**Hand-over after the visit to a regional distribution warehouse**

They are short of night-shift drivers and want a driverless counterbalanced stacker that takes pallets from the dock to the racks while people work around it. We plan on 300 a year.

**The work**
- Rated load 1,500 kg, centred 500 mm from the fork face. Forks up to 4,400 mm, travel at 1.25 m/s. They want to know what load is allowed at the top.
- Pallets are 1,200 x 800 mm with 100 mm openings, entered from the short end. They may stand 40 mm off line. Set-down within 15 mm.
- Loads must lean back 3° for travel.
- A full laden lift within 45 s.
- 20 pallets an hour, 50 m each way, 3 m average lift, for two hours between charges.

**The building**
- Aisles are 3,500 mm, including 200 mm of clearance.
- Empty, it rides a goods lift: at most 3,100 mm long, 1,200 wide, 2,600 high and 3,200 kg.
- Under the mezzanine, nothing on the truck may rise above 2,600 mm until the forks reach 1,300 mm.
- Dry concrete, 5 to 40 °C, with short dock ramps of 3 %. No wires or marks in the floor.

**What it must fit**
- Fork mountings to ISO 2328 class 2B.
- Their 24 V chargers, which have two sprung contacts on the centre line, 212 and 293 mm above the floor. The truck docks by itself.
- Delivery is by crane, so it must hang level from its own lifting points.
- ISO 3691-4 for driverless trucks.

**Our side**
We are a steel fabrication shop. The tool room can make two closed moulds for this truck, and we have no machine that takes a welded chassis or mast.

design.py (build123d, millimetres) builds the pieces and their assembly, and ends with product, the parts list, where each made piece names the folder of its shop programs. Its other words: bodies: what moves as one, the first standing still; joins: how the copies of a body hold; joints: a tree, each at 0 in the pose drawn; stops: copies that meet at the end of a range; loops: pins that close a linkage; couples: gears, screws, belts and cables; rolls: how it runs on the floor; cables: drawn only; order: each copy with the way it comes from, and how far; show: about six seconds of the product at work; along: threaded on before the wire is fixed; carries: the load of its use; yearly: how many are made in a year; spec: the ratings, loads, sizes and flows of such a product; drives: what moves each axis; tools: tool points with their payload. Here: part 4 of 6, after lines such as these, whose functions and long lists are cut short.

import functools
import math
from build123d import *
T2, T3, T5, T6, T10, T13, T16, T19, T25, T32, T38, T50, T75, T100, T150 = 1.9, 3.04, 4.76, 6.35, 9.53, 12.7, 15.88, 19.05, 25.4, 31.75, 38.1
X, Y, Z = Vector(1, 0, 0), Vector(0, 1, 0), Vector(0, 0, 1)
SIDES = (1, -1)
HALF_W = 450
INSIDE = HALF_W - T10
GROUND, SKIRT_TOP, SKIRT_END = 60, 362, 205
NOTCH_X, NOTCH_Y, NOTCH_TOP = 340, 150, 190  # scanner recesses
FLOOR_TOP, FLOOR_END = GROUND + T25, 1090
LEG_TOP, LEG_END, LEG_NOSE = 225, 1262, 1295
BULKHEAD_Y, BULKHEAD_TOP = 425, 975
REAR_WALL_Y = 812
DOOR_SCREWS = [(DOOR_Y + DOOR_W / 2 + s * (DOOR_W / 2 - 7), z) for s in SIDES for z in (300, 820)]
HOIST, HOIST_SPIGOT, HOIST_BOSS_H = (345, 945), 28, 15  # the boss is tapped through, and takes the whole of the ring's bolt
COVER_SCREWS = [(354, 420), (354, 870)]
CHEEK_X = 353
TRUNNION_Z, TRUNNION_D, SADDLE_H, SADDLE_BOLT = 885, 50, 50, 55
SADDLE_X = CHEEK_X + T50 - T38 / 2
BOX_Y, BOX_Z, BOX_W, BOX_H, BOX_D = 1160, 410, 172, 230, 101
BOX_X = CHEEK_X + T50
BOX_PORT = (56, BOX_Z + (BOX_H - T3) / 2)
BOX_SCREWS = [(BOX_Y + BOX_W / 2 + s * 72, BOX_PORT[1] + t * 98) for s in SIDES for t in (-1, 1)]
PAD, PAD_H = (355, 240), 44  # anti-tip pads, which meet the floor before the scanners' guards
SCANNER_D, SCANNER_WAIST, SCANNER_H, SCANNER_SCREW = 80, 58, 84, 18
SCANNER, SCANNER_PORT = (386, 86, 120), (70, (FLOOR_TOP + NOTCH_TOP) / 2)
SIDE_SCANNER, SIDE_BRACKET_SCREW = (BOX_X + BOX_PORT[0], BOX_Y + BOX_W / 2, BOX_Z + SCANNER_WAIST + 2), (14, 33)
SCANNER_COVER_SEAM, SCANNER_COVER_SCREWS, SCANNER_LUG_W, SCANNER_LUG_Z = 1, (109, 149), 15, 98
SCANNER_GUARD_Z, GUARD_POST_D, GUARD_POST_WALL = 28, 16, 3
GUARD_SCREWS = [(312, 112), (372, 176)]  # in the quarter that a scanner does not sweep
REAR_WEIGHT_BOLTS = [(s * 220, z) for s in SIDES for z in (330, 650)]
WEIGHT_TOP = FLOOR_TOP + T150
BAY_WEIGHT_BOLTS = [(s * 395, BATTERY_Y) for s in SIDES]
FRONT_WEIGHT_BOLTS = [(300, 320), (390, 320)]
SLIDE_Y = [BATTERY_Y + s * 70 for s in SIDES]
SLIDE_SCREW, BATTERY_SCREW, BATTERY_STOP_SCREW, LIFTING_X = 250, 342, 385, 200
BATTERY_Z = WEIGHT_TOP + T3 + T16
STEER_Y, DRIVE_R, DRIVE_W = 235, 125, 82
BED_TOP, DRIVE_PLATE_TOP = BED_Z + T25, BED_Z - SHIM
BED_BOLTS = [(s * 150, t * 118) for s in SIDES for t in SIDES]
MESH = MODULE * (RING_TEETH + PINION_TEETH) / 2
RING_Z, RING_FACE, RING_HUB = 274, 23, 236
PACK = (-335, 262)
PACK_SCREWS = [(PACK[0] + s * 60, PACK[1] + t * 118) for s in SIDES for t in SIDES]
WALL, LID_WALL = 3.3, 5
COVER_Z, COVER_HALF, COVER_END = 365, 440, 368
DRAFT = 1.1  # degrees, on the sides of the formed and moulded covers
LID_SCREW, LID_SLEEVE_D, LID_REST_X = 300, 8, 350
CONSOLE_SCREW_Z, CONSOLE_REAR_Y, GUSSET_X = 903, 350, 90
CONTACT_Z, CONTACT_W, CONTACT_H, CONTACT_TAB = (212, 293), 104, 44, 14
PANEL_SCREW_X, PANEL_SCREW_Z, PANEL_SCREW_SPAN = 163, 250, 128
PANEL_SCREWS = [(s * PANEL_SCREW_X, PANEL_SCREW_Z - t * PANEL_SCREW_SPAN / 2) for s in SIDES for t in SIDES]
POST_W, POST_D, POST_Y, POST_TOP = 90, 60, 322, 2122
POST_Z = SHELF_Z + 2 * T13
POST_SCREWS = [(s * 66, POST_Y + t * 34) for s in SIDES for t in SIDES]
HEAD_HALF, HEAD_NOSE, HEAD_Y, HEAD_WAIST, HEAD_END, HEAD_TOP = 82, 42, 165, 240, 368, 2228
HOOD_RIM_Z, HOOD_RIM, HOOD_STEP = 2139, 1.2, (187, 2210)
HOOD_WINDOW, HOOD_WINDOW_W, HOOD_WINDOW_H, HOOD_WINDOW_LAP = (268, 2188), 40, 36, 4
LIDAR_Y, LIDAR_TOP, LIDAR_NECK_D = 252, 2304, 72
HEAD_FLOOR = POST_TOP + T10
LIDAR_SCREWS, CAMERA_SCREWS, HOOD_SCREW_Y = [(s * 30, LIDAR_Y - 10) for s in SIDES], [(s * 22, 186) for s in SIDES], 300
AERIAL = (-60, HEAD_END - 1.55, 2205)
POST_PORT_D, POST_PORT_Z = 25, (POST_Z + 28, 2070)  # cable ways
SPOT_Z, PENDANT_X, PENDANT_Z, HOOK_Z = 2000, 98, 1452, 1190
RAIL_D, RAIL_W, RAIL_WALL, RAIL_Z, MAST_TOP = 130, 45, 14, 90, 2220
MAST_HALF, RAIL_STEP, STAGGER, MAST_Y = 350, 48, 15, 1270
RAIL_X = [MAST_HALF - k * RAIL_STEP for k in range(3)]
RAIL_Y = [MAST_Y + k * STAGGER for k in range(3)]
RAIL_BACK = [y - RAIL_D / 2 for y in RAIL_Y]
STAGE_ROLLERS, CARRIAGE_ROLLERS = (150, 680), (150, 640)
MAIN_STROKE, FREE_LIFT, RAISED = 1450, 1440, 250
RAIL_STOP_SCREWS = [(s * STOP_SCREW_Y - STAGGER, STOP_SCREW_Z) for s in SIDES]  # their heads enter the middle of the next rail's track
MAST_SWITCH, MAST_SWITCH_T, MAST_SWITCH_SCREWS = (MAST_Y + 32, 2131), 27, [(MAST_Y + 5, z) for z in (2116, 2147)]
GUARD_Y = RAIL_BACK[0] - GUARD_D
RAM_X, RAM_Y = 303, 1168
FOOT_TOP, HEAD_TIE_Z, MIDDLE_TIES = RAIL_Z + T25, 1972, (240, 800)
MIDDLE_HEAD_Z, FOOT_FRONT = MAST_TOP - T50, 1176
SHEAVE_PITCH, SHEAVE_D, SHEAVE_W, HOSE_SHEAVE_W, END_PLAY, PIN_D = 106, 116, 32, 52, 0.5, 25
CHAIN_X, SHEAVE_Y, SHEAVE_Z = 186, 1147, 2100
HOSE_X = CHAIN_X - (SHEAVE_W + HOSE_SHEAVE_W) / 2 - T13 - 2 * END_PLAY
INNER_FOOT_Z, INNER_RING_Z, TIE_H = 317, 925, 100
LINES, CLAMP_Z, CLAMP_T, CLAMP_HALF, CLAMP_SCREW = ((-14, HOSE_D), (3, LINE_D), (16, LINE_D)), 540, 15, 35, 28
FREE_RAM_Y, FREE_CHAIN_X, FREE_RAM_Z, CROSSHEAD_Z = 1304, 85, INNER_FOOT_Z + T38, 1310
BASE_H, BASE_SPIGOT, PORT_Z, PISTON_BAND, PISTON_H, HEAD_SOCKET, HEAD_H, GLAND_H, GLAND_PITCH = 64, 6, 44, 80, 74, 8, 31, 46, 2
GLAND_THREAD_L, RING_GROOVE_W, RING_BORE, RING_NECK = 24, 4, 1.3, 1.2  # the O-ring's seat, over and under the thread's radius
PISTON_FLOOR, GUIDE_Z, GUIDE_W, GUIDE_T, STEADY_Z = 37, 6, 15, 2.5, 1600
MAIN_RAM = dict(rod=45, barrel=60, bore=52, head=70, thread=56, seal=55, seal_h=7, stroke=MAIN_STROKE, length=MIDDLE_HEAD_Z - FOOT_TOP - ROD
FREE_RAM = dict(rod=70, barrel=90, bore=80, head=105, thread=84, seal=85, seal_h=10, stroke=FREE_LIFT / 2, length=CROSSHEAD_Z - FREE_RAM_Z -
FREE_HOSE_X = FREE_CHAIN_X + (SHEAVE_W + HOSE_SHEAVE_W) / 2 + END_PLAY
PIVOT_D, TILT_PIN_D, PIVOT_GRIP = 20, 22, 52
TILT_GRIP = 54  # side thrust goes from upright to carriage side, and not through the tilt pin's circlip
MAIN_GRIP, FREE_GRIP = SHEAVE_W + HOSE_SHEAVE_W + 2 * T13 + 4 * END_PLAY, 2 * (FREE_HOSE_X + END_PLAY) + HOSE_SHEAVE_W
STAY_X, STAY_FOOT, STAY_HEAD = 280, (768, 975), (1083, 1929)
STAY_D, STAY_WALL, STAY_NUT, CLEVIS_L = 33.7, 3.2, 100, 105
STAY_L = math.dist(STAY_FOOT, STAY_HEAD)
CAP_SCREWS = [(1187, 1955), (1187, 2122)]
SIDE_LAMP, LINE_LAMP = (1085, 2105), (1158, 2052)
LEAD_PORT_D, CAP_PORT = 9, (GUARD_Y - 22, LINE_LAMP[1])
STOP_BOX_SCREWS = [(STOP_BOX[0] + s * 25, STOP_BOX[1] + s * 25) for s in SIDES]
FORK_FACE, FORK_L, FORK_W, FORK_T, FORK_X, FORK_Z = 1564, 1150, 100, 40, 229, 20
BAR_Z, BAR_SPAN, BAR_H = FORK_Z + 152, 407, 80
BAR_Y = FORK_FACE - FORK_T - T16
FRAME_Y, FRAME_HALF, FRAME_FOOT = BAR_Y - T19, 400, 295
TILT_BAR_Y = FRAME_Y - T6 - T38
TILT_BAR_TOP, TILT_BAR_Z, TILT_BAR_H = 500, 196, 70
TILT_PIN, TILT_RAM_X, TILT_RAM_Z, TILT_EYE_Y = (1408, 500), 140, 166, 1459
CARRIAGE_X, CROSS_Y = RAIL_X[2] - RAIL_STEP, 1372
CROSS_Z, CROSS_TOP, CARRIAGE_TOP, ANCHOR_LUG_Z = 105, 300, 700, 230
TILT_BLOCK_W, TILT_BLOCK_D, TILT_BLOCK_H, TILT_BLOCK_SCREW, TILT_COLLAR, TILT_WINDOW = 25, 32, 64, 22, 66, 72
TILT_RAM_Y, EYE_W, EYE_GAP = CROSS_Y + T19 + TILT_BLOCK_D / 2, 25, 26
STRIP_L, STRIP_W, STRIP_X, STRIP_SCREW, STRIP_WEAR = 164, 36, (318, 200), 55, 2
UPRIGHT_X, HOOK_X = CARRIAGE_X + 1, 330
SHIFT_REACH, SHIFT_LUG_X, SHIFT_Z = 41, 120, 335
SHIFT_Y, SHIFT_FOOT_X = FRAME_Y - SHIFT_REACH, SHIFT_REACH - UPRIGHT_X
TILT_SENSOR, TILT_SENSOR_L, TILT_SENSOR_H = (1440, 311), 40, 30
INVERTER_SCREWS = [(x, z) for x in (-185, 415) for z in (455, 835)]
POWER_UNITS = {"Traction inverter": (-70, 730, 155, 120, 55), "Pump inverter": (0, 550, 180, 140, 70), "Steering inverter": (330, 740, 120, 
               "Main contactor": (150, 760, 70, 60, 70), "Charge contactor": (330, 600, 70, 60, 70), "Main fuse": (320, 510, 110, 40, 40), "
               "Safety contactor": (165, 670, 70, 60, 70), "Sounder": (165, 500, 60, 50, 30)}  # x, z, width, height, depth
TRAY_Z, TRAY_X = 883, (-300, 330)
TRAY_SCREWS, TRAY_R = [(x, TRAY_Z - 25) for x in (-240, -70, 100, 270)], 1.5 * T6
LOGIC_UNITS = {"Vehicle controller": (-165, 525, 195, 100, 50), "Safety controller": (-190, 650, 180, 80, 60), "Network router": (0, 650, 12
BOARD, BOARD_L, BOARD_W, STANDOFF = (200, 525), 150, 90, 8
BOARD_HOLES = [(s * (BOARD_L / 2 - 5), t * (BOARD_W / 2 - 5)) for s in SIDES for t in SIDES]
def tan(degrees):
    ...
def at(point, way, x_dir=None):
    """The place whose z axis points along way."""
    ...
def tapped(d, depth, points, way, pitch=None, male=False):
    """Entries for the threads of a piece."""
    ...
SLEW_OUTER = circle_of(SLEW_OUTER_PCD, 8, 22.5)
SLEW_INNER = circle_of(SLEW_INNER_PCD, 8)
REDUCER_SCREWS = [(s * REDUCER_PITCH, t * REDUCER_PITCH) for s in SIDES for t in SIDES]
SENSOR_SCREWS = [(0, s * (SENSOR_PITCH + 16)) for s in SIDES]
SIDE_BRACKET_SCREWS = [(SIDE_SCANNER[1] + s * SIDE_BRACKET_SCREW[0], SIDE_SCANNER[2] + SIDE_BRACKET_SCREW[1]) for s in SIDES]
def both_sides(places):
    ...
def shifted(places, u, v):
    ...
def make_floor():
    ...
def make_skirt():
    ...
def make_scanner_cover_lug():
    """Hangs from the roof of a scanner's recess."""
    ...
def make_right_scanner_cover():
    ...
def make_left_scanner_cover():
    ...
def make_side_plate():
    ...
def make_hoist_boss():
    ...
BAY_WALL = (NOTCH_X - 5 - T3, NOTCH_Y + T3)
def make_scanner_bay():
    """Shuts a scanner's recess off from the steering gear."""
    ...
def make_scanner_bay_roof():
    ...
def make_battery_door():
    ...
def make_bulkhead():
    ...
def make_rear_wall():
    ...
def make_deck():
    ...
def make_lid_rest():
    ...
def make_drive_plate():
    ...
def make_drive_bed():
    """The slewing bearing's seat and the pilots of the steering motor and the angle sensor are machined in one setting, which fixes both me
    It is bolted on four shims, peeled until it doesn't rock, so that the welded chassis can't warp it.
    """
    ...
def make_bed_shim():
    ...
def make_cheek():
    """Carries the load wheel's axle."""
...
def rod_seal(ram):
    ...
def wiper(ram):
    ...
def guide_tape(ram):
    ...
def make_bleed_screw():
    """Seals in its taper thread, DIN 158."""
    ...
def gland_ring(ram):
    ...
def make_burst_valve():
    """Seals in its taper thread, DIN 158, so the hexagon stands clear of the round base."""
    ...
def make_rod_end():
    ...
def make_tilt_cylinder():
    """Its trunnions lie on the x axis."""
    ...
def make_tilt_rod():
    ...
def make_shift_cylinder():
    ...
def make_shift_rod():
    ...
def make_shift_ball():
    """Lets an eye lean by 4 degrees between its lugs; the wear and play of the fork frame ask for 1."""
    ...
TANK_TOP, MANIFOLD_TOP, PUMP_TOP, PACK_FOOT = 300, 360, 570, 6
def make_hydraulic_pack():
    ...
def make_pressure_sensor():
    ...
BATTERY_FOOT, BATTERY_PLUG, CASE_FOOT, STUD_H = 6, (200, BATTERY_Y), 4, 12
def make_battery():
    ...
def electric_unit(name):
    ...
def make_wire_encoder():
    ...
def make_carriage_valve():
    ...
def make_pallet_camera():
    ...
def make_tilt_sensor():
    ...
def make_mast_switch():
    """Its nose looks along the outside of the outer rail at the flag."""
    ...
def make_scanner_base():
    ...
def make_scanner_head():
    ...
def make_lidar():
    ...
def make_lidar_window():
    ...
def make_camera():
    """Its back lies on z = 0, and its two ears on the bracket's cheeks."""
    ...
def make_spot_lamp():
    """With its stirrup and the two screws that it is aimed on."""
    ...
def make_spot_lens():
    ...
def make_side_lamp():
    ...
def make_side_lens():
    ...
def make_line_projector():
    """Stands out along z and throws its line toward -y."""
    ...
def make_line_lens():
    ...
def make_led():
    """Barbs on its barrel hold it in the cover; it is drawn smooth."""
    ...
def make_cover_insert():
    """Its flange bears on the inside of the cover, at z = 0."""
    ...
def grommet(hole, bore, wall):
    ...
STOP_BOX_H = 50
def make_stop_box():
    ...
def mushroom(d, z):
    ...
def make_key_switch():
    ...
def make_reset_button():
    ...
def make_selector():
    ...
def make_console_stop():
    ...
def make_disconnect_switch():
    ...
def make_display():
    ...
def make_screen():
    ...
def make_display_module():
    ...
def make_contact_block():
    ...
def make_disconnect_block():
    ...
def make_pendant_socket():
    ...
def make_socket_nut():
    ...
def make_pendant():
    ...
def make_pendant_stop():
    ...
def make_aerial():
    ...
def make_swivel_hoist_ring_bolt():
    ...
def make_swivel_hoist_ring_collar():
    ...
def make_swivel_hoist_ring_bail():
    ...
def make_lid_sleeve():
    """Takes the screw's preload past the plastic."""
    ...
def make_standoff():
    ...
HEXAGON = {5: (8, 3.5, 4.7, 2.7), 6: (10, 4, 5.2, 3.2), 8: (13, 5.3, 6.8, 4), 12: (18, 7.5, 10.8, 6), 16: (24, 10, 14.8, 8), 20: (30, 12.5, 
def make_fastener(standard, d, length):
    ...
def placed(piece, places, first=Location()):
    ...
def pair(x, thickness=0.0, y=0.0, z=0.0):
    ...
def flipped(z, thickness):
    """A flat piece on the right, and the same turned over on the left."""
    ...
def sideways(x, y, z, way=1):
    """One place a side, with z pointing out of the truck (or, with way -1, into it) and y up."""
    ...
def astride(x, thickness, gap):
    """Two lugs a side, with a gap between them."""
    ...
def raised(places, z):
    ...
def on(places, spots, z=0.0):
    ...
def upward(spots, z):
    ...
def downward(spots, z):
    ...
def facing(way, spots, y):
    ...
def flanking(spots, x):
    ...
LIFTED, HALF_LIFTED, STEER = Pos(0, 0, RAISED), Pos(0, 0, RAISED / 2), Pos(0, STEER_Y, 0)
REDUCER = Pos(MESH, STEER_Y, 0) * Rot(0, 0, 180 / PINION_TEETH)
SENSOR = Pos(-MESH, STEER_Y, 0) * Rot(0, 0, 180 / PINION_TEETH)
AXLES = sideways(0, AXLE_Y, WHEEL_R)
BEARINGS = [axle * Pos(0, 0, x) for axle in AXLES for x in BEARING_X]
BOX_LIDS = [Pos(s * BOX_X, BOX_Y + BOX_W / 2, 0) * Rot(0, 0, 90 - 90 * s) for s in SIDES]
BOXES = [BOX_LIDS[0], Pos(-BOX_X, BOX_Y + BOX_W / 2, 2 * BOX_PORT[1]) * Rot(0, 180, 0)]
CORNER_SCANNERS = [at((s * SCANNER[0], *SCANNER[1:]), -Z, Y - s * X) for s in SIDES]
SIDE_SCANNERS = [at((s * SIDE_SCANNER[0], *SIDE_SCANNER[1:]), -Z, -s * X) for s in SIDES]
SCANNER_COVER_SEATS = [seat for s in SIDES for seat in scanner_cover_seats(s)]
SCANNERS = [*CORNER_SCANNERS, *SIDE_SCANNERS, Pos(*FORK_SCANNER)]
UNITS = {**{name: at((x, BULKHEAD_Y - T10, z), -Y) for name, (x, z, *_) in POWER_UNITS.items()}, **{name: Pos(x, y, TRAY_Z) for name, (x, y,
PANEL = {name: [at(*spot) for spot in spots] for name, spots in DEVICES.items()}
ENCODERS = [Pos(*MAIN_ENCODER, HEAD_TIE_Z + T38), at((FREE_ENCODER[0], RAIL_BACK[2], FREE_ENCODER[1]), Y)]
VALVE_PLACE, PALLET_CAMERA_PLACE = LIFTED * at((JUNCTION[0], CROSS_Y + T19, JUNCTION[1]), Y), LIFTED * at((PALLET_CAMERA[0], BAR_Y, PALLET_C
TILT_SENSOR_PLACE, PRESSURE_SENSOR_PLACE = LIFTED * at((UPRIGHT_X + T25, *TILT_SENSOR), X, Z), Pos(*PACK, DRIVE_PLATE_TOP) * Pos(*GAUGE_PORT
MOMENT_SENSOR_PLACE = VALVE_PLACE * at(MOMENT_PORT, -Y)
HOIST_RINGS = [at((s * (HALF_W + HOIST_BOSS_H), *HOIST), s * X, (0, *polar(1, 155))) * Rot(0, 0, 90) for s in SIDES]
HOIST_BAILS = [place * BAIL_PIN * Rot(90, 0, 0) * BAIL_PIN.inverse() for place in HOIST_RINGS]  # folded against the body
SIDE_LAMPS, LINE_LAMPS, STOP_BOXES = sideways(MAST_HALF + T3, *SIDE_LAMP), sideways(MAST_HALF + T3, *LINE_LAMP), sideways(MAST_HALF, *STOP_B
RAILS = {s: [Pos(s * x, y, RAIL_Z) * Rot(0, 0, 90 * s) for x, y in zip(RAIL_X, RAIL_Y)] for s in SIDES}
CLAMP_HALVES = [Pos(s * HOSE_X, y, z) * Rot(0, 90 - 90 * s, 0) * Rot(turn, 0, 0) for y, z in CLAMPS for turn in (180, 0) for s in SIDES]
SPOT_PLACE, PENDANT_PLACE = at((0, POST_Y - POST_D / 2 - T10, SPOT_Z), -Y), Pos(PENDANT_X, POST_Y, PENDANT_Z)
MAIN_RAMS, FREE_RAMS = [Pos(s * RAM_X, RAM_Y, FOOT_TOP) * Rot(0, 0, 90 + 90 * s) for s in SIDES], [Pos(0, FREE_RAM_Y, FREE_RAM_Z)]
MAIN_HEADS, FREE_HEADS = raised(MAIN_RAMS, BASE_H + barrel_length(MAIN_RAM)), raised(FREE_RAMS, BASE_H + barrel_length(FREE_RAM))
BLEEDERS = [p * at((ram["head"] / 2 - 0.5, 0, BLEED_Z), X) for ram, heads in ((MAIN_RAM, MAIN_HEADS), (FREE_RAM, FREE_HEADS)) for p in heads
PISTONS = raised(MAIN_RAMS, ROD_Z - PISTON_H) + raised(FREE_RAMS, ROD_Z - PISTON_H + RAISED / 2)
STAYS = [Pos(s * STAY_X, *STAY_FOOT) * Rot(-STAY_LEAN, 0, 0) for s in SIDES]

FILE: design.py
STUDS = [p for k, heights in enumerate((STAGE_ROLLERS, STAGE_ROLLERS, [z + RAISED for z in CARRIAGE_ROLLERS])) for s in SIDES
         for p in [at((s * (RAIL_X[k] - RAIL_STEP), RAIL_Y[k], z), s * X) for z in heights]]
FREE_SHEAVE_Z = CROSSHEAD_Z + T50 / 2 + RAISED / 2
CHAIN_SHEAVES = sideways(CHAIN_X, SHEAVE_Y, SHEAVE_Z) + sideways(FREE_CHAIN_X, FREE_RAM_Y, FREE_SHEAVE_Z)
BRACKETS = [Pos(T13 / 2, 0, 0) * place for place in astride(CHAIN_X, T13, SHEAVE_W + 2 * END_PLAY)]
SHEAVE_PINS = sideways(HOSE_X - HOSE_SHEAVE_W / 2 - END_PLAY, SHEAVE_Y, SHEAVE_Z)
CROSSHEAD_PIN = at((-FREE_GRIP / 2, FREE_RAM_Y, FREE_SHEAVE_Z), X)
SHIFT_EYES = [LIFTED * Pos(x, SHIFT_Y, SHIFT_Z) * Rot(0, 0, turn) for x, turn in ((SHIFT_FOOT_X, 90), (SHIFT_LUG_X, 0))]
TILT_LUGS = [LIFTED * place for place in astride(TILT_RAM_X, T13, EYE_GAP)]
SHIFT_LUGS = [eye * Pos(0, 0, z) for eye in SHIFT_EYES for z in (EYE_GAP / 2, -EYE_GAP / 2 - T13)]
PIVOT_SET = PIVOT_D / 2 - 0.02 + 12  # set screws lock the cylinders' pins in their lugs, so that they turn in the eyes
PIVOT_PINS = [*sideways(STAY_X - PIVOT_GRIP / 2, *STAY_FOOT), *sideways(STAY_X + PIVOT_GRIP / 2, *STAY_HEAD, -1), *sideways(TILT_RAM_X - PIVOT_GRIP / 2, TILT_EYE_Y, TILT_RAM_Z + RAISED),
              *[eye * at((0, 0, EYE_GAP / 2 + T13), -Z) for eye in SHIFT_EYES]]
TILT_PINS = sideways(UPRIGHT_X + T25 - TILT_GRIP, TILT_PIN[0], TILT_PIN[1] + RAISED)
# Each chain anchor: the top of its plate, the plate's thickness, and how far the anchor stands off
ANCHORS = [(Pos(s * x, y, z + t), t, off) for x, y, z, t, off in (
    (CHAIN_X, REAR_RUN, HEAD_TIE_Z, T38, 0), (CHAIN_X, FRONT_RUN, INNER_FOOT_Z, T38, ANCHOR_SET),
    (FREE_CHAIN_X, FREE_REAR_RUN, INNER_RING_Z, T25, 0), (FREE_CHAIN_X, FREE_FRONT_RUN, ANCHOR_LUG_Z + RAISED, T25, ANCHOR_SET)) for s in SIDES]
CHAIN_ENDS = [place * Pos(0, 0, off) for place, _, off in ANCHORS]
TILT_RAMS = [at((s * TILT_RAM_X, TILT_RAM_Y, TILT_RAM_Z + RAISED), Y) for s in SIDES]
TILT_BLOCKS = [Pos(x, TILT_RAM_Y, TILT_RAM_Z + RAISED) for x in TILT_BLOCK_X]
SHIFT_PLACE = at((SHIFT_FOOT_X, SHIFT_Y, SHIFT_Z + RAISED), X)
STRIPS = [LIFTED * at((s * x, y, z), way) for x, y, z, way in ((STRIP_X[0], TOP_STRIP_Y, TILT_BAR_TOP, Z), (STRIP_X[0], TILT_BAR_Y, REAR_STRIP_Z, -Y), (STRIP_X[1], TILT_BAR_Y + T38, LOW_STRIP_Z, Y)) for s in SIDES]
COVER_INSERTS = [at((s * (COVER_HALF - WALL - (COVER_END - y + front_y(z) + 9) * tan(DRAFT)), y, z), -s * X) for s in SIDES for y, z in COVER_SCREWS]
LEAD_PORTS = sideways(MAST_HALF + T3, *CAP_PORT) + sideways(BAY_WALL[0] + T3, *SCANNER_PORT) + facing(-Y, both_sides([(SIDE_SCANNER[0], BOX_PORT[1])]), BOX_Y)
BOARD_POSTS = upward(shifted(BOARD_HOLES, *BOARD), TRAY_Z)
CAP, BUTTON, SUNK, HEX, NUT, THIN_NUT = "ISO4762", "ISO7380", "ISO10642", "ISO4017", "ISO4032", "ISO4035"

# name: standard, thread, length, places. Hexagon screws are class 8.8 and socket screws 10.9; all that go into metal get thread locker.
FASTENERS = {
    "Axle screw": (SUNK, 12, 35, raised(AXLES, BEARING_X[1] + BEARING_W + AXLE_WASHER_T - 0.06)),
    "Pad screw": (CAP, 10, 35, downward(both_sides([PAD]), GROUND - 15)),
    "Rear weight bolt": (HEX, 16, 50, facing(Y, REAR_WEIGHT_BOLTS, REAR_WALL_Y + T19)),
    "Bay weight bolt": (CAP, 16, 170, upward(BAY_WEIGHT_BOLTS, WEIGHT_TOP)),
    "Front weight bolt": (HEX, 12, 50, downward(both_sides(FRONT_WEIGHT_BOLTS), GROUND)),
    "Slide screw": (SUNK, 8, 35, upward([(s * SLIDE_SCREW, y) for s in SIDES for y in SLIDE_Y], BATTERY_Z - 0.04)),
    "Battery screw": (CAP, 8, 40, upward([(s * BATTERY_SCREW, y) for s in SIDES for y in SLIDE_Y], BATTERY_Z + BATTERY_FOOT)),
    "Battery stop screw": (CAP, 8, 45, upward([(-BATTERY_STOP_SCREW, y) for y in SLIDE_Y], BATTERY_Z + T10)),
    "Door screw": (BUTTON, 5, 10, flanking(DOOR_SCREWS, INSIDE + T10 + T2)),
    "Panel screw": (BUTTON, 8, 20, facing(-Y, PANEL_SCREWS, 0)),
    "Block screw": (CAP, 8, 30, facing(Y, BLOCK_SCREWS, T10)),
    "Contact screw": (SUNK, 5, 16, facing(-Y, CONTACT_SCREWS, BLOCK_FACE - T5 + 0.1)),
    "Guard screw": (BUTTON, 8, 50, downward(both_sides(GUARD_SCREWS), SCANNER_GUARD_Z)),
    "Scanner screw": (CAP, 5, 14, [p * at((s * SCANNER_SCREW, 0, -T5), -Z) for p in SCANNERS for s in SIDES]),
    "Fork scanner bracket screw": (CAP, 6, 16, facing(Y, FORK_BRACKET_SCREWS, FOOT_FRONT + T5)),
    "Scanner cover screw": (BUTTON, 4, 8, [at(spot + Z * z, out) for spot, out in SCANNER_COVER_SEATS for z in SCANNER_COVER_SCREWS]),
    "Side bracket screw": (CAP, 5, 14, flanking(SIDE_BRACKET_SCREWS, BOX_X + T5)),
    "Box screw": (CAP, 6, 110, flanking(BOX_SCREWS, BOX_X + BOX_D)),
    "Ring gear screw": (CAP, 10, 65, on([STEER], SLEW_INNER, SLEW_SEAT)),
    "Bed bolt": (HEX, 16, 50, on([STEER], BED_BOLTS, BED_TOP)),
    "Slewing ring screw": (CAP, 10, 45, on([STEER], SLEW_OUTER, BED_TOP)),
    "Wheel nut": (NUT, 12, 0, [at((HUB_FACE + DISC_T, STEER_Y + y, z), X) for y, z in WHEEL_STUDS]),
    "Reducer screw": (CAP, 8, 30, upward(shifted(REDUCER_SCREWS, MESH, STEER_Y), BED_TOP + 12)),
    "Pinion screw": (CAP, 8, 20, downward([(MESH, STEER_Y)], RING_Z - 3)),
    "Sensor screw": (CAP, 6, 20, upward(shifted(SENSOR_SCREWS, -MESH, STEER_Y), BED_TOP + 6)),
    "Pack screw": (CAP, 8, 20, upward(PACK_SCREWS, DRIVE_PLATE_TOP + PACK_FOOT)),
    "Inverter plate screw": (CAP, 8, 20, facing(-Y, INVERTER_SCREWS, BULKHEAD_Y - T10)),
    "Power unit screw": (CAP, 5, 12, [p for name, unit in POWER_UNITS.items() for p in on([UNITS[name]], unit_screws(unit[2]), CASE_FOOT)]),
    "Logic unit screw": (CAP, 5, 10, [p for name, unit in LOGIC_UNITS.items() for p in on([UNITS[name]], unit_screws(unit[2]), CASE_FOOT)]),
    "Tray screw": (CAP, 6, 20, facing(-Y, TRAY_SCREWS, BULKHEAD_Y)),
    "Board screw": (CAP, 3, 14, raised(BOARD_POSTS, STANDOFF + 1.6)),
    "Saddle bolt": (HEX, 16, 130, upward([(s * SADDLE_X, MAST_Y + t * SADDLE_BOLT) for s in SIDES for t in SIDES], TRUNNION_Z + SADDLE_H)),
    "Ram foot screw": (HEX, 12, 45, downward([(s * RAM_X, RAM_Y) for s in SIDES], RAIL_Z)),
    "Rod screw": (HEX, 12, 70, upward([(s * RAM_X, RAM_Y) for s in SIDES], MAST_TOP)),
    "Free ram screw": (HEX, 12, 60, downward([(0, FREE_RAM_Y)], INNER_FOOT_Z)),
    "Piston screw": (CAP, 16, 60, [p * Pos(0, 0, PISTON_H - PISTON_FLOOR) * Rot(180, 0, 0) for p in PISTONS]),
    "Crosshead screw": (CAP, 10, 70, upward([(0, FREE_RAM_Y + s * CROSSHEAD_SCREW) for s in SIDES], FREE_SHEAVE_Z + T50 / 2)),
    "Sheave set screw": ("ISO4026", 6, 16, [p * at((0, SHEAVE_Y, SHEAVE_Z - PIN_D / 2 + 0.02 - 16), -Z) for p in BRACKETS]),
    "Crosshead set screw": ("ISO4026", 6, 12, [Pos(0, FREE_RAM_Y, FREE_SHEAVE_Z + PIN_D / 2 - 0.02 + 12)]),
    "Tilt set screw": ("ISO4026", 6, 20, upward([(s * (UPRIGHT_X + T25 / 2), TILT_PIN[0]) for s in SIDES], TILT_PIN[1] + RAISED + TILT_PIN_D / 2 - 0.02 + 20)),
    "Pivot set screw": ("ISO4026", 6, 12, [*[p * at((T13 / 2, TILT_EYE_Y, TILT_RAM_Z - PIVOT_SET), -Z) for p in TILT_LUGS], *[p * at(SHIFT_SET_WAY * PIVOT_SET + Z * T13 / 2, SHIFT_SET_WAY) for p in SHIFT_LUGS]]),
    "Anchor nut": (NUT, 16, 0, [p * Pos(0, 0, -t) * Rot(180, 0, 0) for p, t, _ in ANCHORS]),
    "Anchor lock nut": (THIN_NUT, 16, 0, [p if off else p * Pos(0, 0, -t - HEXAGON[16][2]) * Rot(180, 0, 0) for p, t, off in ANCHORS]),
    "Rail stop screw": (CAP, 10, 30, [p for k in (1, 2) for p in flanking(shifted(RAIL_STOP_SCREWS, RAIL_Y[k], 0), RAIL_X[k])]),
    "Head clamp screw": (CAP, 6, 40, facing(Y, [(x, HEAD_CLAMP[1]) for x in CLAMP_SCREW_X], HEAD_CLAMP[0] + CLAMP_T + T2)),
    "Clamp bolt": (CAP, 6, 90, facing(-Y, [(x, CLAMP_Z) for x in CLAMP_SCREW_X], INNER_TIE_Y - 2 * CLAMP_T - T2)),
    "Clamp nut": (NUT, 6, 0, facing(Y, [(x, CLAMP_Z) for x in CLAMP_SCREW_X], RAIL_BACK[2] + 2 * CLAMP_T + T2)),
    "Switch screw": (CAP, 6, 35, [at((MAST_HALF + MAST_SWITCH_T, y, z), X) for y, z in MAST_SWITCH_SCREWS]),
    "Stay nut": (THIN_NUT, 20, 0, raised(STAYS, STAY_NUT)),
    "Encoder screw": (CAP, 5, 12, on(ENCODERS, unit_screws(ENCODER_L), CASE_FOOT)),
    "Cap screw": (BUTTON, 6, 10, flanking(CAP_SCREWS, MAST_HALF + T3)),
    "Lamp nut": (THIN_NUT, 12, 0, sideways(MAST_HALF, *SIDE_LAMP, -1)),
    "Stop box screw": (CAP, 4, 55, flanking(STOP_BOX_SCREWS, MAST_HALF + STOP_BOX_H)),
    "Tilt cylinder screw": (CAP, 8, 45, facing(Y, shifted(TILT_BLOCK_SCREWS, 0, RAISED), TILT_RAM_Y + TILT_BLOCK_D / 2)),
    "Valve screw": (CAP, 5, 12, on([VALVE_PLACE], unit_screws(JUNCTION_L), CASE_FOOT)),
    "Strip screw": (SUNK, 5, 16, on(STRIPS, [(s * STRIP_SCREW, 0) for s in SIDES], T6 - STRIP_WEAR)),
    "Tilt sensor screw": (CAP, 5, 12, on([TILT_SENSOR_PLACE], unit_screws(TILT_SENSOR_L), CASE_FOOT)),
    "Keeper screw": (CAP, 10, 50, downward([(s * KEEPER_SCREW, FRAME_Y + T19 / 2) for s in SIDES], BAR_Z + RAISED)),
    "Pallet camera screw": (CAP, 5, 12, on([PALLET_CAMERA_PLACE], unit_screws(PALLET_CAMERA_L), CASE_FOOT)),
    "Fork lock screw": (HEX, 16, 40, upward([(s * FORK_X, BAR_Y + T16 / 2) for s in SIDES], FORK_TOP + RAISED)),
    "Fork stop screw": (CAP, 10, 12, facing(Y, shifted(FORK_STOPS, 0, RAISED), BAR_Y + T16)),
    "Tip sensor screw": (CAP, 3, 14, downward([p for s in SIDES for p in shifted(TIP_SCREWS, s * FORK_X, 0)], TIP_ROOF - TIP_SENSOR_H + RAISED)),
    "Post screw": (CAP, 10, 25, upward(POST_SCREWS, POST_Z)),
    "Lidar screw": (CAP, 5, 20, downward(LIDAR_SCREWS, POST_TOP)),
    "Bracket screw": (CAP, 5, 20, upward(CAMERA_SCREWS, HEAD_FLOOR)),
    "Bracket nut": (NUT, 5, 0, downward(CAMERA_SCREWS, POST_TOP - T3)),
    "Camera screw": (BUTTON, 4, 8, flanking(CAMERA_EAR_SCREWS, BRACKET_HALF + T3 + CAMERA_EAR_T)),
    "Hood screw": (BUTTON, 4, 12, flanking([(HOOD_SCREW_Y, POST_TOP + T10 / 2)], HEAD_HALF + HOOD_RIM - 0.08)),
    "Aerial nut": (NUT, 8, 0, [at(Vector(AERIAL) - Y * (HOOD_WALL + 0.27), -Y)]),
    "Cover screw": (BUTTON, 5, 20, flanking(COVER_SCREWS, HALF_W)),
    "Console screw": (BUTTON, 5, 12, [at(CONSOLE_SCREW, FRONT_OUT), *[at(spot, ROOF_OUT) for spot in CONSOLE_REAR_SCREWS]]),
    "Console nut": (NUT, 5, 0, [at(CONSOLE_SCREW - FRONT_OUT * ((WALL + 0.1) * -FRONT_OUT.Y + T3), -FRONT_OUT)]),
    "Lid screw": (BUTTON, 6, 16, upward([(s * LID_SCREW, BULKHEAD_Y + T13 / 2) for s in SIDES], LID_TOP)),
}


def fasteners(name):
    *size, places = FASTENERS[name]
    return placed(make_fastener(*size), places)


if __name__ == "__main__":
    assembly = Compound(children=[
        Pos() * make_floor(),  # Floor-1
        Pos() * make_skirt(),  # Skirt-1
        Pos() * make_bulkhead(),  # Bulkhead-1
        Pos() * make_rear_wall(),  # Rear wall-1
        Pos() * make_drive_plate(),  # Drive plate-1
        Pos() * make_deck(),  # Deck-1
        *placed(make_side_plate(), pair(INSIDE, T10)),  # Side plate
        *placed(make_hoist_boss(), sideways(HALF_W, *HOIST)),  # Hoist boss
        *placed(make_lid_rest(), pair(LID_REST_X, T13)),  # Lid rest
        *placed(make_scanner_bay(), flipped(SCANNER_PORT[1], 0)),  # Scanner bay
        *placed(make_scanner_bay_roof(), flipped(NOTCH_TOP, T3)),  # Scanner bay roof
        *placed(make_scanner_cover_lug(), [at(spot, Z, Z.cross(out)) for spot, out in SCANNER_COVER_SEATS]),  # Scanner cover lug
        Pos() * make_right_scanner_cover(),  # Right scanner cover-1
        Pos() * make_left_scanner_cover(),  # Left scanner cover-1
        *placed(make_panel_lug(), flipped(PANEL_SCREW_Z, 0)),  # Panel lug
        *placed(make_cheek(), pair(CHEEK_X, T25)),  # Cheek
        *placed(make_leg_end(), pair(CHEEK_X + T25, INSIDE - CHEEK_X - T25)),  # Leg end
        *placed(make_leg_top(), flipped(LEG_TOP - T13, T13)),  # Leg top
        Pos() * make_right_mast_post(),  # Right mast post-1
        Pos() * make_left_mast_post(),  # Left mast post-1
        *placed(make_stay_foot_lug(), astride(STAY_X, T13, 26)),  # Stay foot lug
        Pos() * make_post_shelf(),  # Post shelf-1
        *placed(make_shelf_gusset(), pair(GUSSET_X, T13)),  # Shelf gusset
        Pos() * make_console_bracket(),  # Console bracket-1
        *placed(make_saddle_half(), [Pos(s * SADDLE_X, MAST_Y, TRUNNION_Z) * Rot(0, turn, 0) for turn in (180, 0) for s in SIDES]),  # Saddle half
        Pos() * make_rear_weight(),  # Rear weight-1
        Pos() * make_bay_weight(),  # Bay weight-1
        *placed(make_front_weight(), [Pos(*FRONT_WEIGHT, FLOOR_TOP), Pos(-FRONT_WEIGHT[0], FRONT_WEIGHT[1], FLOOR_TOP)]),  # Front weight
        Pos() * make_battery_tray(),  # Battery tray-1
        *placed(make_battery_slide(), upward([(0, y) for y in SLIDE_Y], WEIGHT_TOP + T3)),  # Battery slide
        Pos() * make_battery_stop(),  # Battery stop-1
        Pos() * make_battery(),  # Battery-1
        *placed(make_battery_door(), pair(HALF_W, T2)),  # Battery door
        *placed(make_anti_tip_pad(), downward(both_sides([PAD]), GROUND)),  # Anti-tip pad
        *placed(make_scanner_guard(), flipped(SCANNER_GUARD_Z, T6)),  # Scanner guard
        *placed(make_guard_post(), upward(both_sides(GUARD_SCREWS), SCANNER_GUARD_Z + T6)),  # Guard post
        *placed(make_scanner_holder(), CORNER_SCANNERS),  # Scanner holder
        *placed(make_side_bracket(), SIDE_SCANNERS),  # Side bracket
        Pos() * make_fork_scanner_bracket(),  # Fork scanner bracket-1
        *placed(make_scanner_base(), SCANNERS),  # Scanner base
        *placed(make_scanner_head(), SCANNERS),  # Scanner head
        *placed(make_side_box(), BOXES),  # Side box
        *placed(make_side_box_lid(), BOX_LIDS),  # Side box lid
        *placed(make_box_sleeve(), flanking(BOX_SCREWS, BOX_X)),  # Box sleeve
        Pos() * make_charging_panel(),  # Charging panel-1
        Pos() * make_charging_block(),  # Charging block-1
        *placed(make_charging_plate(), [Pos(0, BLOCK_FACE - T5, z) * Rot(0, turn, 0) for z, turn in zip(CONTACT_Z, (0, 180))]),  # Charging plate
        *placed(make_swivel_hoist_ring_bail(), HOIST_BAILS),  # Hoist ring
        *placed(make_swivel_hoist_ring_collar(), HOIST_RINGS),  # Hoist ring collar
        *placed(make_swivel_hoist_ring_bolt(), HOIST_RINGS),  # Hoist ring bolt
        *placed(make_stub_axle(), raised(AXLES, CHEEK_X)),  # Stub axle
        *placed(make_axle_collar(), raised(AXLES, CHEEK_X + T25)),  # Axle collar
        *placed(make_bearing_inner_ring(), BEARINGS),  # Bearing inner ring
        *placed(make_bearing_outer_ring(), BEARINGS),  # Bearing outer ring
        *placed(make_bearing_spacer(), raised(AXLES, BEARING_X[0] + BEARING_W)),  # Bearing spacer
        *placed(make_axle_washer(), raised(AXLES, BEARING_X[1] + BEARING_W)),  # Axle washer

        *placed(make_load_hub(), AXLES),  # Load hub
        *placed(make_load_tread(), AXLES),  # Load tread
        *placed(make_hub_cap(), raised(AXLES, HUB_CAP_X)),  # Hub cap
        *placed(make_bed_shim(), on([STEER], BED_BOLTS, DRIVE_PLATE_TOP)),  # Bed shim
        STEER * make_drive_bed(),  # Drive bed-1
        STEER * make_slewing_outer_ring(),  # Slewing outer ring-1
        STEER * make_slewing_inner_ring(),  # Slewing inner ring-1
        STEER * Pos(0, 0, RING_Z) * make_ring_gear(),  # Ring gear-1
        STEER * make_gearbox(),  # Gearbox-1
        STEER * make_traction_motor(),  # Traction motor-1
        STEER * make_brake(),  # Brake-1
        STEER * make_motor_encoder(),  # Motor encoder-1
        STEER * make_output_hub(),  # Output hub-1
        STEER * make_drive_rim(),  # Drive rim-1
        STEER * ON_AXLE * make_drive_tread(),  # Drive tread-1
        Pos(MESH, STEER_Y, 0) * make_steering_motor(),  # Steering motor-1
        REDUCER * make_steering_shaft(),  # Steering shaft-1
        REDUCER * make_key(),  # Key-1
        REDUCER * Pos(0, 0, RING_Z) * make_steering_pinion(),  # Steering pinion-1
        REDUCER * Pos(0, 0, RING_Z - 3) * make_pinion_washer(),  # Pinion washer-1
        Pos(-MESH, STEER_Y, 0) * make_angle_sensor(),  # Angle sensor-1
        SENSOR * make_sensor_shaft(),  # Sensor shaft-1
        SENSOR * Pos(0, 0, SENSOR_PINION_Z) * make_sensor_pinion(),  # Sensor pinion-1
        SENSOR * at((SPRING_PIN_L / 2, 0, SENSOR_PINION_Z + SENSOR_PIN_Z), X, Z) * make_spring_pin_pin(),  # Sensor pin-1
        Pos(*PACK, DRIVE_PLATE_TOP) * make_hydraulic_pack(),  # Hydraulic pack-1
        PRESSURE_SENSOR_PLACE * make_pressure_sensor(),  # Pressure sensor-1
        Pos() * make_inverter_plate(),  # Inverter plate-1
        Pos() * make_control_tray(),  # Control tray-1
        UNITS["Traction inverter"] * electric_unit("Traction inverter"),  # Traction inverter-1
        UNITS["Pump inverter"] * electric_unit("Pump inverter"),  # Pump inverter-1
        UNITS["Steering inverter"] * electric_unit("Steering inverter"),  # Steering inverter-1
        UNITS["Main contactor"] * electric_unit("Main contactor"),  # Main contactor-1
        UNITS["Safety contactor"] * electric_unit("Safety contactor"),  # Safety contactor-1
        UNITS["Charge contactor"] * electric_unit("Charge contactor"),  # Charge contactor-1
        UNITS["Main fuse"] * electric_unit("Main fuse"),  # Main fuse-1
        UNITS["Branch fuses"] * electric_unit("Branch fuses"),  # Branch fuses-1
        UNITS["Sounder"] * electric_unit("Sounder"),  # Sounder-1
        UNITS["Vehicle controller"] * electric_unit("Vehicle controller"),  # Vehicle controller-1
        UNITS["Safety controller"] * electric_unit("Safety controller"),  # Safety controller-1
        UNITS["Network router"] * electric_unit("Network router"),  # Network router-1
        UNITS["Converter"] * electric_unit("Converter"),  # Converter-1
        *placed(make_standoff(), BOARD_POSTS),  # Standoff
        Pos(*BOARD, TRAY_Z + STANDOFF) * make_interface_board(),  # Interface board-1
        Pos() * make_end_cover(),  # End cover-1
        *placed(make_cover_insert(), COVER_INSERTS),  # Cover insert
        Pos() * make_console(),  # Console-1
        Pos() * make_lid(),  # Lid-1
        *placed(make_lid_sleeve(), [Pos(s * LID_SCREW, BULKHEAD_Y + T13 / 2, LID_TOP - LID_WALL) for s in SIDES]),  # Lid sleeve
        Location(STRIP_PLANE) * make_light_strip(),  # Light strip-1
        Pos() * make_right_corner_lamp(),  # Right corner lamp-1
        Pos() * make_left_corner_lamp(),  # Left corner lamp-1
        *placed(make_led(), [at(*spot) for spot in LEDS]),  # Signal LED
        *placed(make_display(), PANEL["Display"]),  # Display
        *placed(make_screen(), PANEL["Display"]),  # Screen
        *placed(make_key_switch(), PANEL["Key switch"]),  # Key switch
        *placed(make_reset_button(), PANEL["Reset button"]),  # Reset button
        *placed(make_selector(), PANEL["Selector"]),  # Selector
        *placed(make_console_stop(), PANEL["Console stop"]),  # Console stop
        *placed(mushroom(40, 8), PANEL["Console stop"]),  # Console stop knob
        *placed(make_disconnect_switch(), PANEL["Disconnect switch"]),  # Disconnect switch
        PANEL["Display"][0] * make_display_module(),  # Display module-1
        *placed(make_contact_block(), [p for name, places in PANEL.items() for p in places if name not in ("Display", "Disconnect switch")]),  # Contact block
        *placed(make_disconnect_block(), PANEL["Disconnect switch"]),  # Disconnect block
        at(PENDANT_SOCKET, ROOF_OUT) * make_pendant_socket(),  # Pendant socket-1
        at(PENDANT_SOCKET - ROOF_OUT * WALL, -ROOF_OUT) * make_socket_nut(),  # Socket nut-1
        Pos() * make_post_flange(),  # Post flange-1
        Pos() * make_post(),  # Post-1
        Pos() * make_lamp_pad(),  # Lamp pad-1
        Pos(POST_W / 2 - 5, POST_Y, HOOK_Z) * Rot(90, 0, 0) * make_cable_hook(),  # Cable hook-1
        *placed(grommet(POST_PORT_D, 19, 3), [at((0, POST_Y + s * POST_D / 2, z), s * Y) for s, z in zip(SIDES, POST_PORT_Z)]),  # Post grommet
        Pos() * make_head_plate(),  # Head plate-1
        Pos() * make_head_hood(),  # Head hood-1
        at((HEAD_HALF - HOOD_WALL - (HOOD_WINDOW[1] - HOOD_Z) * tan(DRAFT), *HOOD_WINDOW), (-1, 0, -tan(DRAFT))) * make_hood_window(),  # Hood window-1
        Pos(0, LIDAR_Y, 0) * make_lidar(),  # Lidar-1
        Pos(0, LIDAR_Y, 0) * make_lidar_window(),  # Lidar window-1
        Pos() * make_camera_bracket(),  # Camera bracket-1
        *placed(make_camera_cheek(), pair(BRACKET_HALF, T3)),  # Camera cheek
        at(CAMERA_BACK, -CAMERA_BACK_OUT) * make_camera(),  # Camera-1
        SPOT_PLACE * make_spot_lamp(),  # Spot lamp-1
        SPOT_PLACE * make_spot_lens(),  # Spot lens-1
        at(AERIAL, Y) * make_aerial(),  # Aerial-1
        Pos() * make_pendant_cradle(),  # Pendant cradle-1
        PENDANT_PLACE * make_pendant(),  # Pendant-1
        PENDANT_PLACE * make_pendant_stop(),  # Pendant stop-1
        RAILS[1][0] * make_right_outer_rail(),  # Right outer rail-1
        RAILS[-1][0] * make_left_outer_rail(),  # Left outer rail-1
        *placed(make_right_stage_rail(), RAILS[1][1:]),  # Right stage rail
        *placed(make_left_stage_rail(), RAILS[-1][1:]),  # Left stage rail
        *placed(make_stage_stop(), pair(RAIL_X[1] - RAIL_WALL - T19, T19, RAIL_Y[1])),  # Stage stop
        *placed(make_carriage_stop(), pair(RAIL_X[2] - RAIL_WALL - T19, T19, RAIL_Y[2])),  # Carriage stop
        Pos() * make_switch_flag(),  # Switch flag-1
        Pos() * make_mast_switch(),  # Mast switch-1
        Pos(MAST_HALF, GUARD_Y, FOOT_TOP) * Rot(0, 0, 90) * make_right_ram_guard(),  # Right ram guard-1
        Pos(-MAST_HALF, GUARD_Y, FOOT_TOP) * make_left_ram_guard(),  # Left ram guard-1
        *placed(make_ram_steady(), flipped(STEADY_Z, T6)),  # Ram steady
        Pos() * make_mast_foot(),  # Mast foot-1
        Pos() * make_mast_tie(),  # Mast tie-1
        Pos() * make_mast_head(),  # Mast head-1
        *placed(make_stay_head_lug(), pair(STAY_X)),  # Stay head lug
        *placed(make_trunnion(), sideways(MAST_HALF, MAST_Y, TRUNNION_Z)),  # Trunnion
        *placed(make_roller_stud(), STUDS),  # Roller stud
        *placed(make_roller(), STUDS),  # Roller
        *placed(make_middle_tie(), [Pos(0, 0, z) for z in MIDDLE_TIES]),  # Middle tie
        Pos() * make_middle_head(),  # Middle head-1
        *placed(make_sheave_bracket(), BRACKETS),  # Sheave bracket
        Pos() * make_inner_foot(),  # Inner foot-1
        Pos(0, 0, FREE_RAM_Z) * make_inner_tie(),  # Inner tie-1
        Pos() * make_inner_ring(),  # Inner ring-1
        Pos(0, 0, INNER_RING_Z + T25) * make_anchor_beam(),  # Anchor beam-1
        Pos(0, 0, CLAMP_Z - HOSE_TIE_H / 2) * make_hose_tie(),  # Hose tie-1
        *placed(make_line_clamp(), CLAMP_HALVES),  # Line clamp
        *placed(make_clamp_plate(), CLAMP_HALVES[2:6] + CLAMP_HALVES[10:]),  # Clamp plate
        Pos(0, 0, INNER_HEAD_Z) * make_inner_head(),  # Inner head-1
        *placed(make_main_ram_base(), MAIN_RAMS),  # Main ram base
        *placed(make_main_ram_barrel(), raised(MAIN_RAMS, BASE_H)),  # Main ram barrel
        *placed(make_main_ram_head(), MAIN_HEADS),  # Main ram head
        *placed(make_main_ram_gland(), MAIN_HEADS),  # Main ram gland
        *placed(rod_seal(MAIN_RAM), raised(MAIN_HEADS, SEAL_Z)),  # Main rod seal
        *placed(wiper(MAIN_RAM), raised(MAIN_HEADS, WIPER_Z)),  # Main wiper
        *placed(gland_ring(MAIN_RAM), raised(MAIN_HEADS, GLAND_THREAD_L + RING_GROOVE_W / 2)),  # Main O-ring
        *placed(make_main_ram_piston(), PISTONS[:2]),  # Main ram piston
        *placed(guide_tape(MAIN_RAM), raised(PISTONS[:2], GUIDE_Z)),  # Main guide tape
        *placed(make_main_ram_rod(), raised(PISTONS[:2], PISTON_H)),  # Main ram rod
        FREE_RAMS[0] * Rot(0, 0, -90) * make_free_ram_base(),  # Free ram base-1
        *placed(make_free_ram_barrel(), raised(FREE_RAMS, BASE_H)),  # Free ram barrel
        *placed(make_free_ram_head(), FREE_HEADS),  # Free ram head
        *placed(make_free_ram_gland(), FREE_HEADS),  # Free ram gland
        *placed(rod_seal(FREE_RAM), raised(FREE_HEADS, SEAL_Z)),  # Free rod seal
        *placed(wiper(FREE_RAM), raised(FREE_HEADS, WIPER_Z)),  # Free wiper
        *placed(gland_ring(FREE_RAM), raised(FREE_HEADS, GLAND_THREAD_L + RING_GROOVE_W / 2)),  # Free O-ring
        *placed(make_free_ram_piston(), PISTONS[2:]),  # Free ram piston
        *placed(guide_tape(FREE_RAM), raised(PISTONS[2:], GUIDE_Z)),  # Free guide tape
        *placed(make_free_ram_rod(), raised(PISTONS[2:], PISTON_H)),  # Free ram rod
        *placed(make_burst_valve(), [*sideways(RAM_X - MAIN_RAM["barrel"] / 2, RAM_Y, FOOT_TOP + PORT_Z, -1), at((0, FREE_RAM_Y - FREE_RAM["barrel"] / 2, FREE_RAM_Z + PORT_Z), -Y)]),  # Burst valve
        *placed(make_bleed_screw(), BLEEDERS),  # Bleed screw
        HALF_LIFTED * Pos(0, FREE_RAM_Y, CROSSHEAD_Z) * make_crosshead(),  # Crosshead-1
        *placed(make_chain_keeper(), [Rot(0, 0, 0), Rot(0, 0, 180)], HALF_LIFTED * Pos(0, FREE_RAM_Y, CROSSHEAD_Z)),  # Chain keeper
        *placed(make_chain_sheave(), CHAIN_SHEAVES),  # Chain sheave
        *placed(make_sheave_bush(), raised(CHAIN_SHEAVES, -BUSH_L / 2)),  # Sheave bush
        *placed(make_hose_sheave(), sideways(HOSE_X, SHEAVE_Y, SHEAVE_Z) + sideways(FREE_HOSE_X, FREE_RAM_Y, FREE_SHEAVE_Z)),  # Hose sheave
        *placed(make_sheave_pin(), SHEAVE_PINS),  # Sheave pin
        CROSSHEAD_PIN * make_crosshead_pin(),  # Crosshead pin-1
        *placed(make_sheave_circlip(), raised(SHEAVE_PINS, MAIN_GRIP + 0.05) + raised([CROSSHEAD_PIN], FREE_GRIP + 0.05)),  # Sheave circlip
        *placed(make_chain_anchor(), CHAIN_ENDS),  # Chain anchor
        *placed(make_chain_end(), CHAIN_ENDS),  # Chain end
        *placed(make_anchor_pin(), CHAIN_ENDS),  # Anchor pin
        *placed(make_wire_encoder(), ENCODERS),  # Wire encoder
        *placed(make_rod_end(), STAYS),  # Rod end
        *placed(make_stay_plug(), raised(STAYS, PLUG_Z)),  # Stay plug
        *placed(make_stay_tube(), raised(STAYS, PLUG_Z + PLUG_H)),  # Stay tube
        *placed(make_stay_clevis(), raised(STAYS, STAY_L)),  # Stay clevis
        *placed(make_pivot_pin(), PIVOT_PINS),  # Pivot pin
        *placed(make_pivot_circlip(), raised(PIVOT_PINS, PIVOT_GRIP + 0.05)),  # Pivot circlip
        *placed(make_tilt_pin(), TILT_PINS),  # Tilt pin
        *placed(make_tilt_circlip(), raised(TILT_PINS, TILT_GRIP + 0.05)),  # Tilt circlip
        Pos() * make_mast_cap(),  # Mast cap-1
        *placed(grommet(LEAD_PORT_D, 5, T3), LEAD_PORTS),  # Lead grommet
        *placed(make_side_lamp(), SIDE_LAMPS),  # Side lamp
        *placed(make_side_lens(), SIDE_LAMPS),  # Side lens
        *placed(make_line_projector(), LINE_LAMPS),  # Line projector
        *placed(make_line_lens(), LINE_LAMPS),  # Line lens
        *placed(make_stop_box(), STOP_BOXES),  # Stop box
        *placed(mushroom(40, STOP_BOX_H), STOP_BOXES),  # Stop knob
        *placed(make_carriage_side(), pair(CARRIAGE_X - T25, T25), LIFTED),  # Carriage side
        LIFTED * make_carriage_beam(),  # Carriage beam-1
        LIFTED * make_carriage_head(),  # Carriage head-1
        *placed(make_anchor_lug(), pair(FREE_CHAIN_X), LIFTED),  # Anchor lug
        *placed(make_tilt_bush(), sideways(CARRIAGE_X - (T25 + BUSH_L) / 2, *TILT_PIN), LIFTED),  # Tilt bush
        *placed(make_tilt_cylinder(), TILT_RAMS),  # Tilt cylinder
        *placed(make_tilt_rod(), TILT_RAMS),  # Tilt rod
        *placed(make_trunnion_bush(), sideways(TILT_RAM_X - BUSH_L / 2, TILT_EYE_Y, TILT_RAM_Z), LIFTED),  # Tilt eye bush
        *placed(make_tilt_block(), TILT_BLOCKS),  # Tilt block
        *placed(make_trunnion_bush(), [place * at((-BUSH_L / 2, 0, 0), X) for place in TILT_BLOCKS]),  # Trunnion bush
        VALVE_PLACE * make_carriage_valve(),  # Carriage valve-1
        MOMENT_SENSOR_PLACE * make_pressure_sensor(),  # Moment sensor-1
        *placed(make_tilt_upright(), pair(UPRIGHT_X, T25), LIFTED),  # Tilt upright
        LIFTED * make_tilt_top_bar(),  # Tilt top bar-1
        LIFTED * make_tilt_low_bar(),  # Tilt low bar-1
        *placed(make_tilt_lug(), TILT_LUGS),  # Tilt lug
        *placed(make_wear_strip(), STRIPS),  # Wear strip
        TILT_SENSOR_PLACE * make_tilt_sensor(),  # Tilt sensor-1
        SHIFT_PLACE * make_shift_cylinder(),  # Shift cylinder-1
        SHIFT_PLACE * make_shift_rod(),  # Shift rod-1
        *placed(make_shift_ball(), SHIFT_EYES),  # Shift ball
        LIFTED * make_fork_frame(),  # Fork frame-1
        LIFTED * make_fork_top_bar(),  # Fork top bar-1
        LIFTED * make_fork_low_bar(),  # Fork low bar-1
        *placed(make_shift_hook(), pair(HOOK_X), LIFTED),  # Shift hook
        *placed(make_shift_lug(), SHIFT_LUGS),  # Shift lug
        LIFTED * make_keeper(),  # Keeper-1
        PALLET_CAMERA_PLACE * make_pallet_camera(),  # Pallet camera-1
        *placed(make_fork(), pair(FORK_X), LIFTED),  # Fork
        *placed(make_tip_sensor(), pair(FORK_X), LIFTED),  # Tip sensor
        *fasteners("Axle screw"),  # Axle screw
        *fasteners("Pad screw"),  # Pad screw
        *fasteners("Rear weight bolt"),  # Rear weight bolt
        *fasteners("Bay weight bolt"),  # Bay weight bolt
        *fasteners("Front weight bolt"),  # Front weight bolt
        *fasteners("Slide screw"),  # Slide screw
        *fasteners("Battery screw"),  # Battery screw
        *fasteners("Battery stop screw"),  # Battery stop screw
        *fasteners("Door screw"),  # Door screw
        *fasteners("Panel screw"),  # Panel screw
        *fasteners("Block screw"),  # Block screw
        *fasteners("Contact screw"),  # Contact screw
        *fasteners("Guard screw"),  # Guard screw
        *fasteners("Scanner screw"),  # Scanner screw
        *fasteners("Fork scanner bracket screw"),  # Fork scanner bracket screw
        *fasteners("Scanner cover screw"),  # Scanner cover screw
        *fasteners("Side bracket screw"),  # Side bracket screw
        *fasteners("Box screw"),  # Box screw
        *fasteners("Bed bolt"),  # Bed bolt
        *fasteners("Ring gear screw"),  # Ring gear screw
        *fasteners("Slewing ring screw"),  # Slewing ring screw
        *fasteners("Wheel nut"),  # Wheel nut
        *fasteners("Reducer screw"),  # Reducer screw
        *fasteners("Pinion screw"),  # Pinion screw
        *fasteners("Sensor screw"),  # Sensor screw
        *fasteners("Pack screw"),  # Pack screw
        *fasteners("Inverter plate screw"),  # Inverter plate screw
        *fasteners("Power unit screw"),  # Power unit screw
        *fasteners("Logic unit screw"),  # Logic unit screw
        *fasteners("Tray screw"),  # Tray screw
        *fasteners("Board screw"),  # Board screw
        *fasteners("Saddle bolt"),  # Saddle bolt
        *fasteners("Ram foot screw"),  # Ram foot screw
        *fasteners("Rod screw"),  # Rod screw
        *fasteners("Free ram screw"),  # Free ram screw
        *fasteners("Piston screw"),  # Piston screw
        *fasteners("Crosshead screw"),  # Crosshead screw
        *fasteners("Sheave set screw"),  # Sheave set screw
        *fasteners("Crosshead set screw"),  # Crosshead set screw
        *fasteners("Tilt set screw"),  # Tilt set screw
        *fasteners("Pivot set screw"),  # Pivot set screw
        *fasteners("Anchor nut"),  # Anchor nut
        *fasteners("Anchor lock nut"),  # Anchor lock nut
        *fasteners("Rail stop screw"),  # Rail stop screw
        *fasteners("Head clamp screw"),  # Head clamp screw
        *fasteners("Clamp bolt"),  # Clamp bolt
        *fasteners("Clamp nut"),  # Clamp nut
        *fasteners("Switch screw"),  # Switch screw
        *fasteners("Stay nut"),  # Stay nut
        *fasteners("Encoder screw"),  # Encoder screw
        *fasteners("Cap screw"),  # Cap screw
        *fasteners("Lamp nut"),  # Lamp nut
        *fasteners("Stop box screw"),  # Stop box screw
        *fasteners("Tilt cylinder screw"),  # Tilt cylinder screw
        *fasteners("Valve screw"),  # Valve screw
        *fasteners("Strip screw"),  # Strip screw
        *fasteners("Tilt sensor screw"),  # Tilt sensor screw
        *fasteners("Keeper screw"),  # Keeper screw
        *fasteners("Pallet camera screw"),  # Pallet camera screw
        *fasteners("Fork lock screw"),  # Fork lock screw
        *fasteners("Fork stop screw"),  # Fork stop screw
        *fasteners("Tip sensor screw"),  # Tip sensor screw
        *fasteners("Post screw"),  # Post screw
        *fasteners("Lidar screw"),  # Lidar screw
        *fasteners("Bracket screw"),  # Bracket screw
        *fasteners("Bracket nut"),  # Bracket nut
        *fasteners("Camera screw"),  # Camera screw
        *fasteners("Hood screw"),  # Hood screw
        *fasteners("Aerial nut"),  # Aerial nut
        *fasteners("Cover screw"),  # Cover screw
        *fasteners("Console screw"),  # Console screw
        *fasteners("Console nut"),  # Console nut
        *fasteners("Lid screw"),  # Lid screw
    ])


# ---------------------------------------------------------------- parts lists

S235, S355, C45, SHAFT, CRMO, IRON, POM = "mild steel S235", "structural steel S355", "steel C45", "hardened shaft steel", "alloy steel 42CrMo4", "cast iron", "acetal (POM)"
BLACK, ORANGE, ZINC, STEEL = "#242629 paint", "#f2591d paint", "zinc steel", "steel"
DARK, AMBER, RED, YELLOW, GREY = "#1c1d20 plastic", "#ffc20e plastic", "#d21f1b plastic", "#f5d312 plastic", "#8d9094 paint"

# name: count, material, finish
MADE = {
    **{name: (1, S355, BLACK) for name in ("Floor", "Bulkhead", "Rear wall", "Drive plate", "Deck", "Right mast post", "Left mast post", "Post shelf", "Mast foot", "Mast tie", "Mast head", "Middle head",
                                           "Inner foot", "Inner tie", "Inner ring", "Inner head", "Crosshead", "Carriage beam", "Carriage head", "Tilt top bar", "Tilt low bar", "Fork frame", "Fork top bar",
                                           "Fork low bar", "Keeper", "Cable hook", "Free ram base", "Free ram barrel", "Free ram head", "Right outer rail", "Left outer rail",
                                           "Anchor beam", "Hose tie", "Switch flag", "Drive bed", "Right ram guard", "Left ram guard")},
    **{name: (2, S355, BLACK) for name in ("Cheek", "Leg end", "Leg top", "Shelf gusset", "Stay head lug", "Trunnion", "Middle tie", "Main ram base", "Main ram barrel", "Main ram head",
                                           "Stay plug", "Stay tube", "Stay clevis", "Carriage side", "Anchor lug", "Tilt upright", "Shift hook", "Hoist boss", "Lid rest", "Ram steady",
                                           "Right stage rail", "Left stage rail", "Stage stop", "Carriage stop", "Chain keeper")},
    **{name: (4, S355, BLACK) for name in ("Stay foot lug", "Saddle half", "Sheave bracket", "Tilt lug")},
    **{name: (1, S235, BLACK) for name in ("Skirt", "Console bracket", "Rear weight", "Bay weight", "Charging panel", "Post flange", "Post", "Lamp pad", "Head plate", "Camera bracket", "Pendant cradle",
                                           "Right scanner cover", "Left scanner cover", "Battery tray", "Battery stop")},
    **{name: (2, S235, BLACK) for name in ("Side plate", "Front weight", "Battery door", "Anti-tip pad", "Scanner guard", "Side box", "Side box lid", "Scanner bay", "Scanner bay roof",
                                           "Scanner holder", "Side bracket", "Panel lug", "Camera cheek")},
    "Box sleeve": (8, S235, BLACK), "Guard post": (4, S235, BLACK), "Mast cap": (1, S235, ORANGE), "Line clamp": (12, POM, DARK), "Clamp plate": (6, S235, ZINC),
    "Battery slide": (2, POM, DARK), "Wear strip": (6, POM, DARK), "Hose sheave": (4, POM, DARK), "Charging block": (1, POM, DARK), "Charging plate": (2, "copper", "copper"),
    "Inverter plate": (1, "aluminium 6061-T6", "aluminium"), "Control tray": (1, "aluminium 5052-H32", "aluminium"), "Interface board": (1, "FR4", "green plastic"),
    "End cover": (1, "ABS", "#f2591d plastic"), "Lid": (1, "ABS", "#f2591d plastic"), "Console": (1, "ABS", DARK), "Head hood": (1, "ASA", "#2c2e32 plastic"),
    "Light strip": (1, "acrylic", AMBER), "Right corner lamp": (1, "resin", AMBER), "Left corner lamp": (1, "resin", AMBER),
    "Stub axle": (2, CRMO, STEEL), "Axle collar": (2, S355, ZINC), "Bearing spacer": (2, S355, STEEL), "Axle washer": (2, S355, ZINC), "Hub cap": (2, POM, "#9a968e plastic"),
    "Ring gear": (1, CRMO, STEEL), "Steering pinion": (1, CRMO, STEEL), "Sensor pinion": (1, POM, "white plastic"), "Pinion washer": (1, S355, ZINC),
    "Main ram gland": (2, IRON, "blackened steel"), "Main ram piston": (2, IRON, STEEL), "Main ram rod": (2, SHAFT, "chrome"),
    "Free ram gland": (1, IRON, "blackened steel"), "Free ram piston": (1, IRON, STEEL), "Free ram rod": (1, SHAFT, "chrome"),
    "Chain sheave": (4, C45, "blackened steel"), "Sheave pin": (2, CRMO, STEEL), "Crosshead pin": (1, CRMO, STEEL), "Pivot pin": (8, CRMO, STEEL), "Tilt pin": (2, CRMO, STEEL),
    "Shift lug": (4, S355, BLACK), "Tilt block": (4, S355, BLACK), "Fork scanner bracket": (1, S235, BLACK), "Scanner cover lug": (4, S235, BLACK), "Hood window": (1, "acrylic", "#1d2733 plastic"),
}

DRIVE_SET = "vertical drive unit: AC motor 24 V 2.5 kW, gearbox 25:1, spring brake 32 N m, safety encoder"
SLEWING_RING, STEERING_SET = "crossed roller slewing bearing 180 x 300 x 35, sealed", "AC steering motor 24 V 400 W with encoder and planetary gearbox 40:1"
ANGLE_SENSOR, WHEEL_BEARING = "absolute multiturn angle sensor, two channels, CANopen, shaft 10 with cross hole 3", "ball bearing 6208-2RS, 40 x 80 x 18"
DRIVE_WHEEL, LOAD_WHEEL = "polyurethane drive wheel 250 x 82", "polyurethane load wheel 220 x 80"
TILT_CYLINDER = "hydraulic cylinder 50/24 x 35, 210 bar, head trunnions 20, rod eye 20 with composite bush"
SHIFT_CYLINDER = "hydraulic cylinder 50/25 x 100, 210 bar, maintenance-free spherical eyes 20 at both ends, with absolute stroke sensor, CANopen"

SCANNER_SET, LIDAR_SET, PENDANT_SET = "safety laser scanner 270 degrees, 24 V 4 W", "navigation lidar 360 degrees, 24 V 10 W", "hand pendant with stop button"
SPOT_SET, SIDE_LAMP_SET, DISPLAY_SET = "red LED spot lamp 24 V 6 W", "white LED lamp 24 V 3 W", "operator display 7 inch, 24 V 5 W, for a 22 mm hole"
HOIST_SET = "swivel hoist ring M16, 1.5 t"
STOP_SET, STOP_BOX_SET, PROJECTOR_SET = "emergency stop button 22 mm", "emergency stop station, 2 break contacts", "red LED line projector 24 V 9 W"
MAST_ROLLER = "combination mast roller on its weld-on stud of 60, sealed, with adjustable side roller; outer ring exchangeable, in grades 101.3, 101.6 and 101.9"
LIFT_CHAIN = "leaf chain LH1044 ISO 4347, 66.7 kN, cut to length, with M16 anchors, pins and split pins"


def stud(d, length, pitch=None):
    return tapped(d, length, [(0, 0, 0)], -Z, pitch, True)
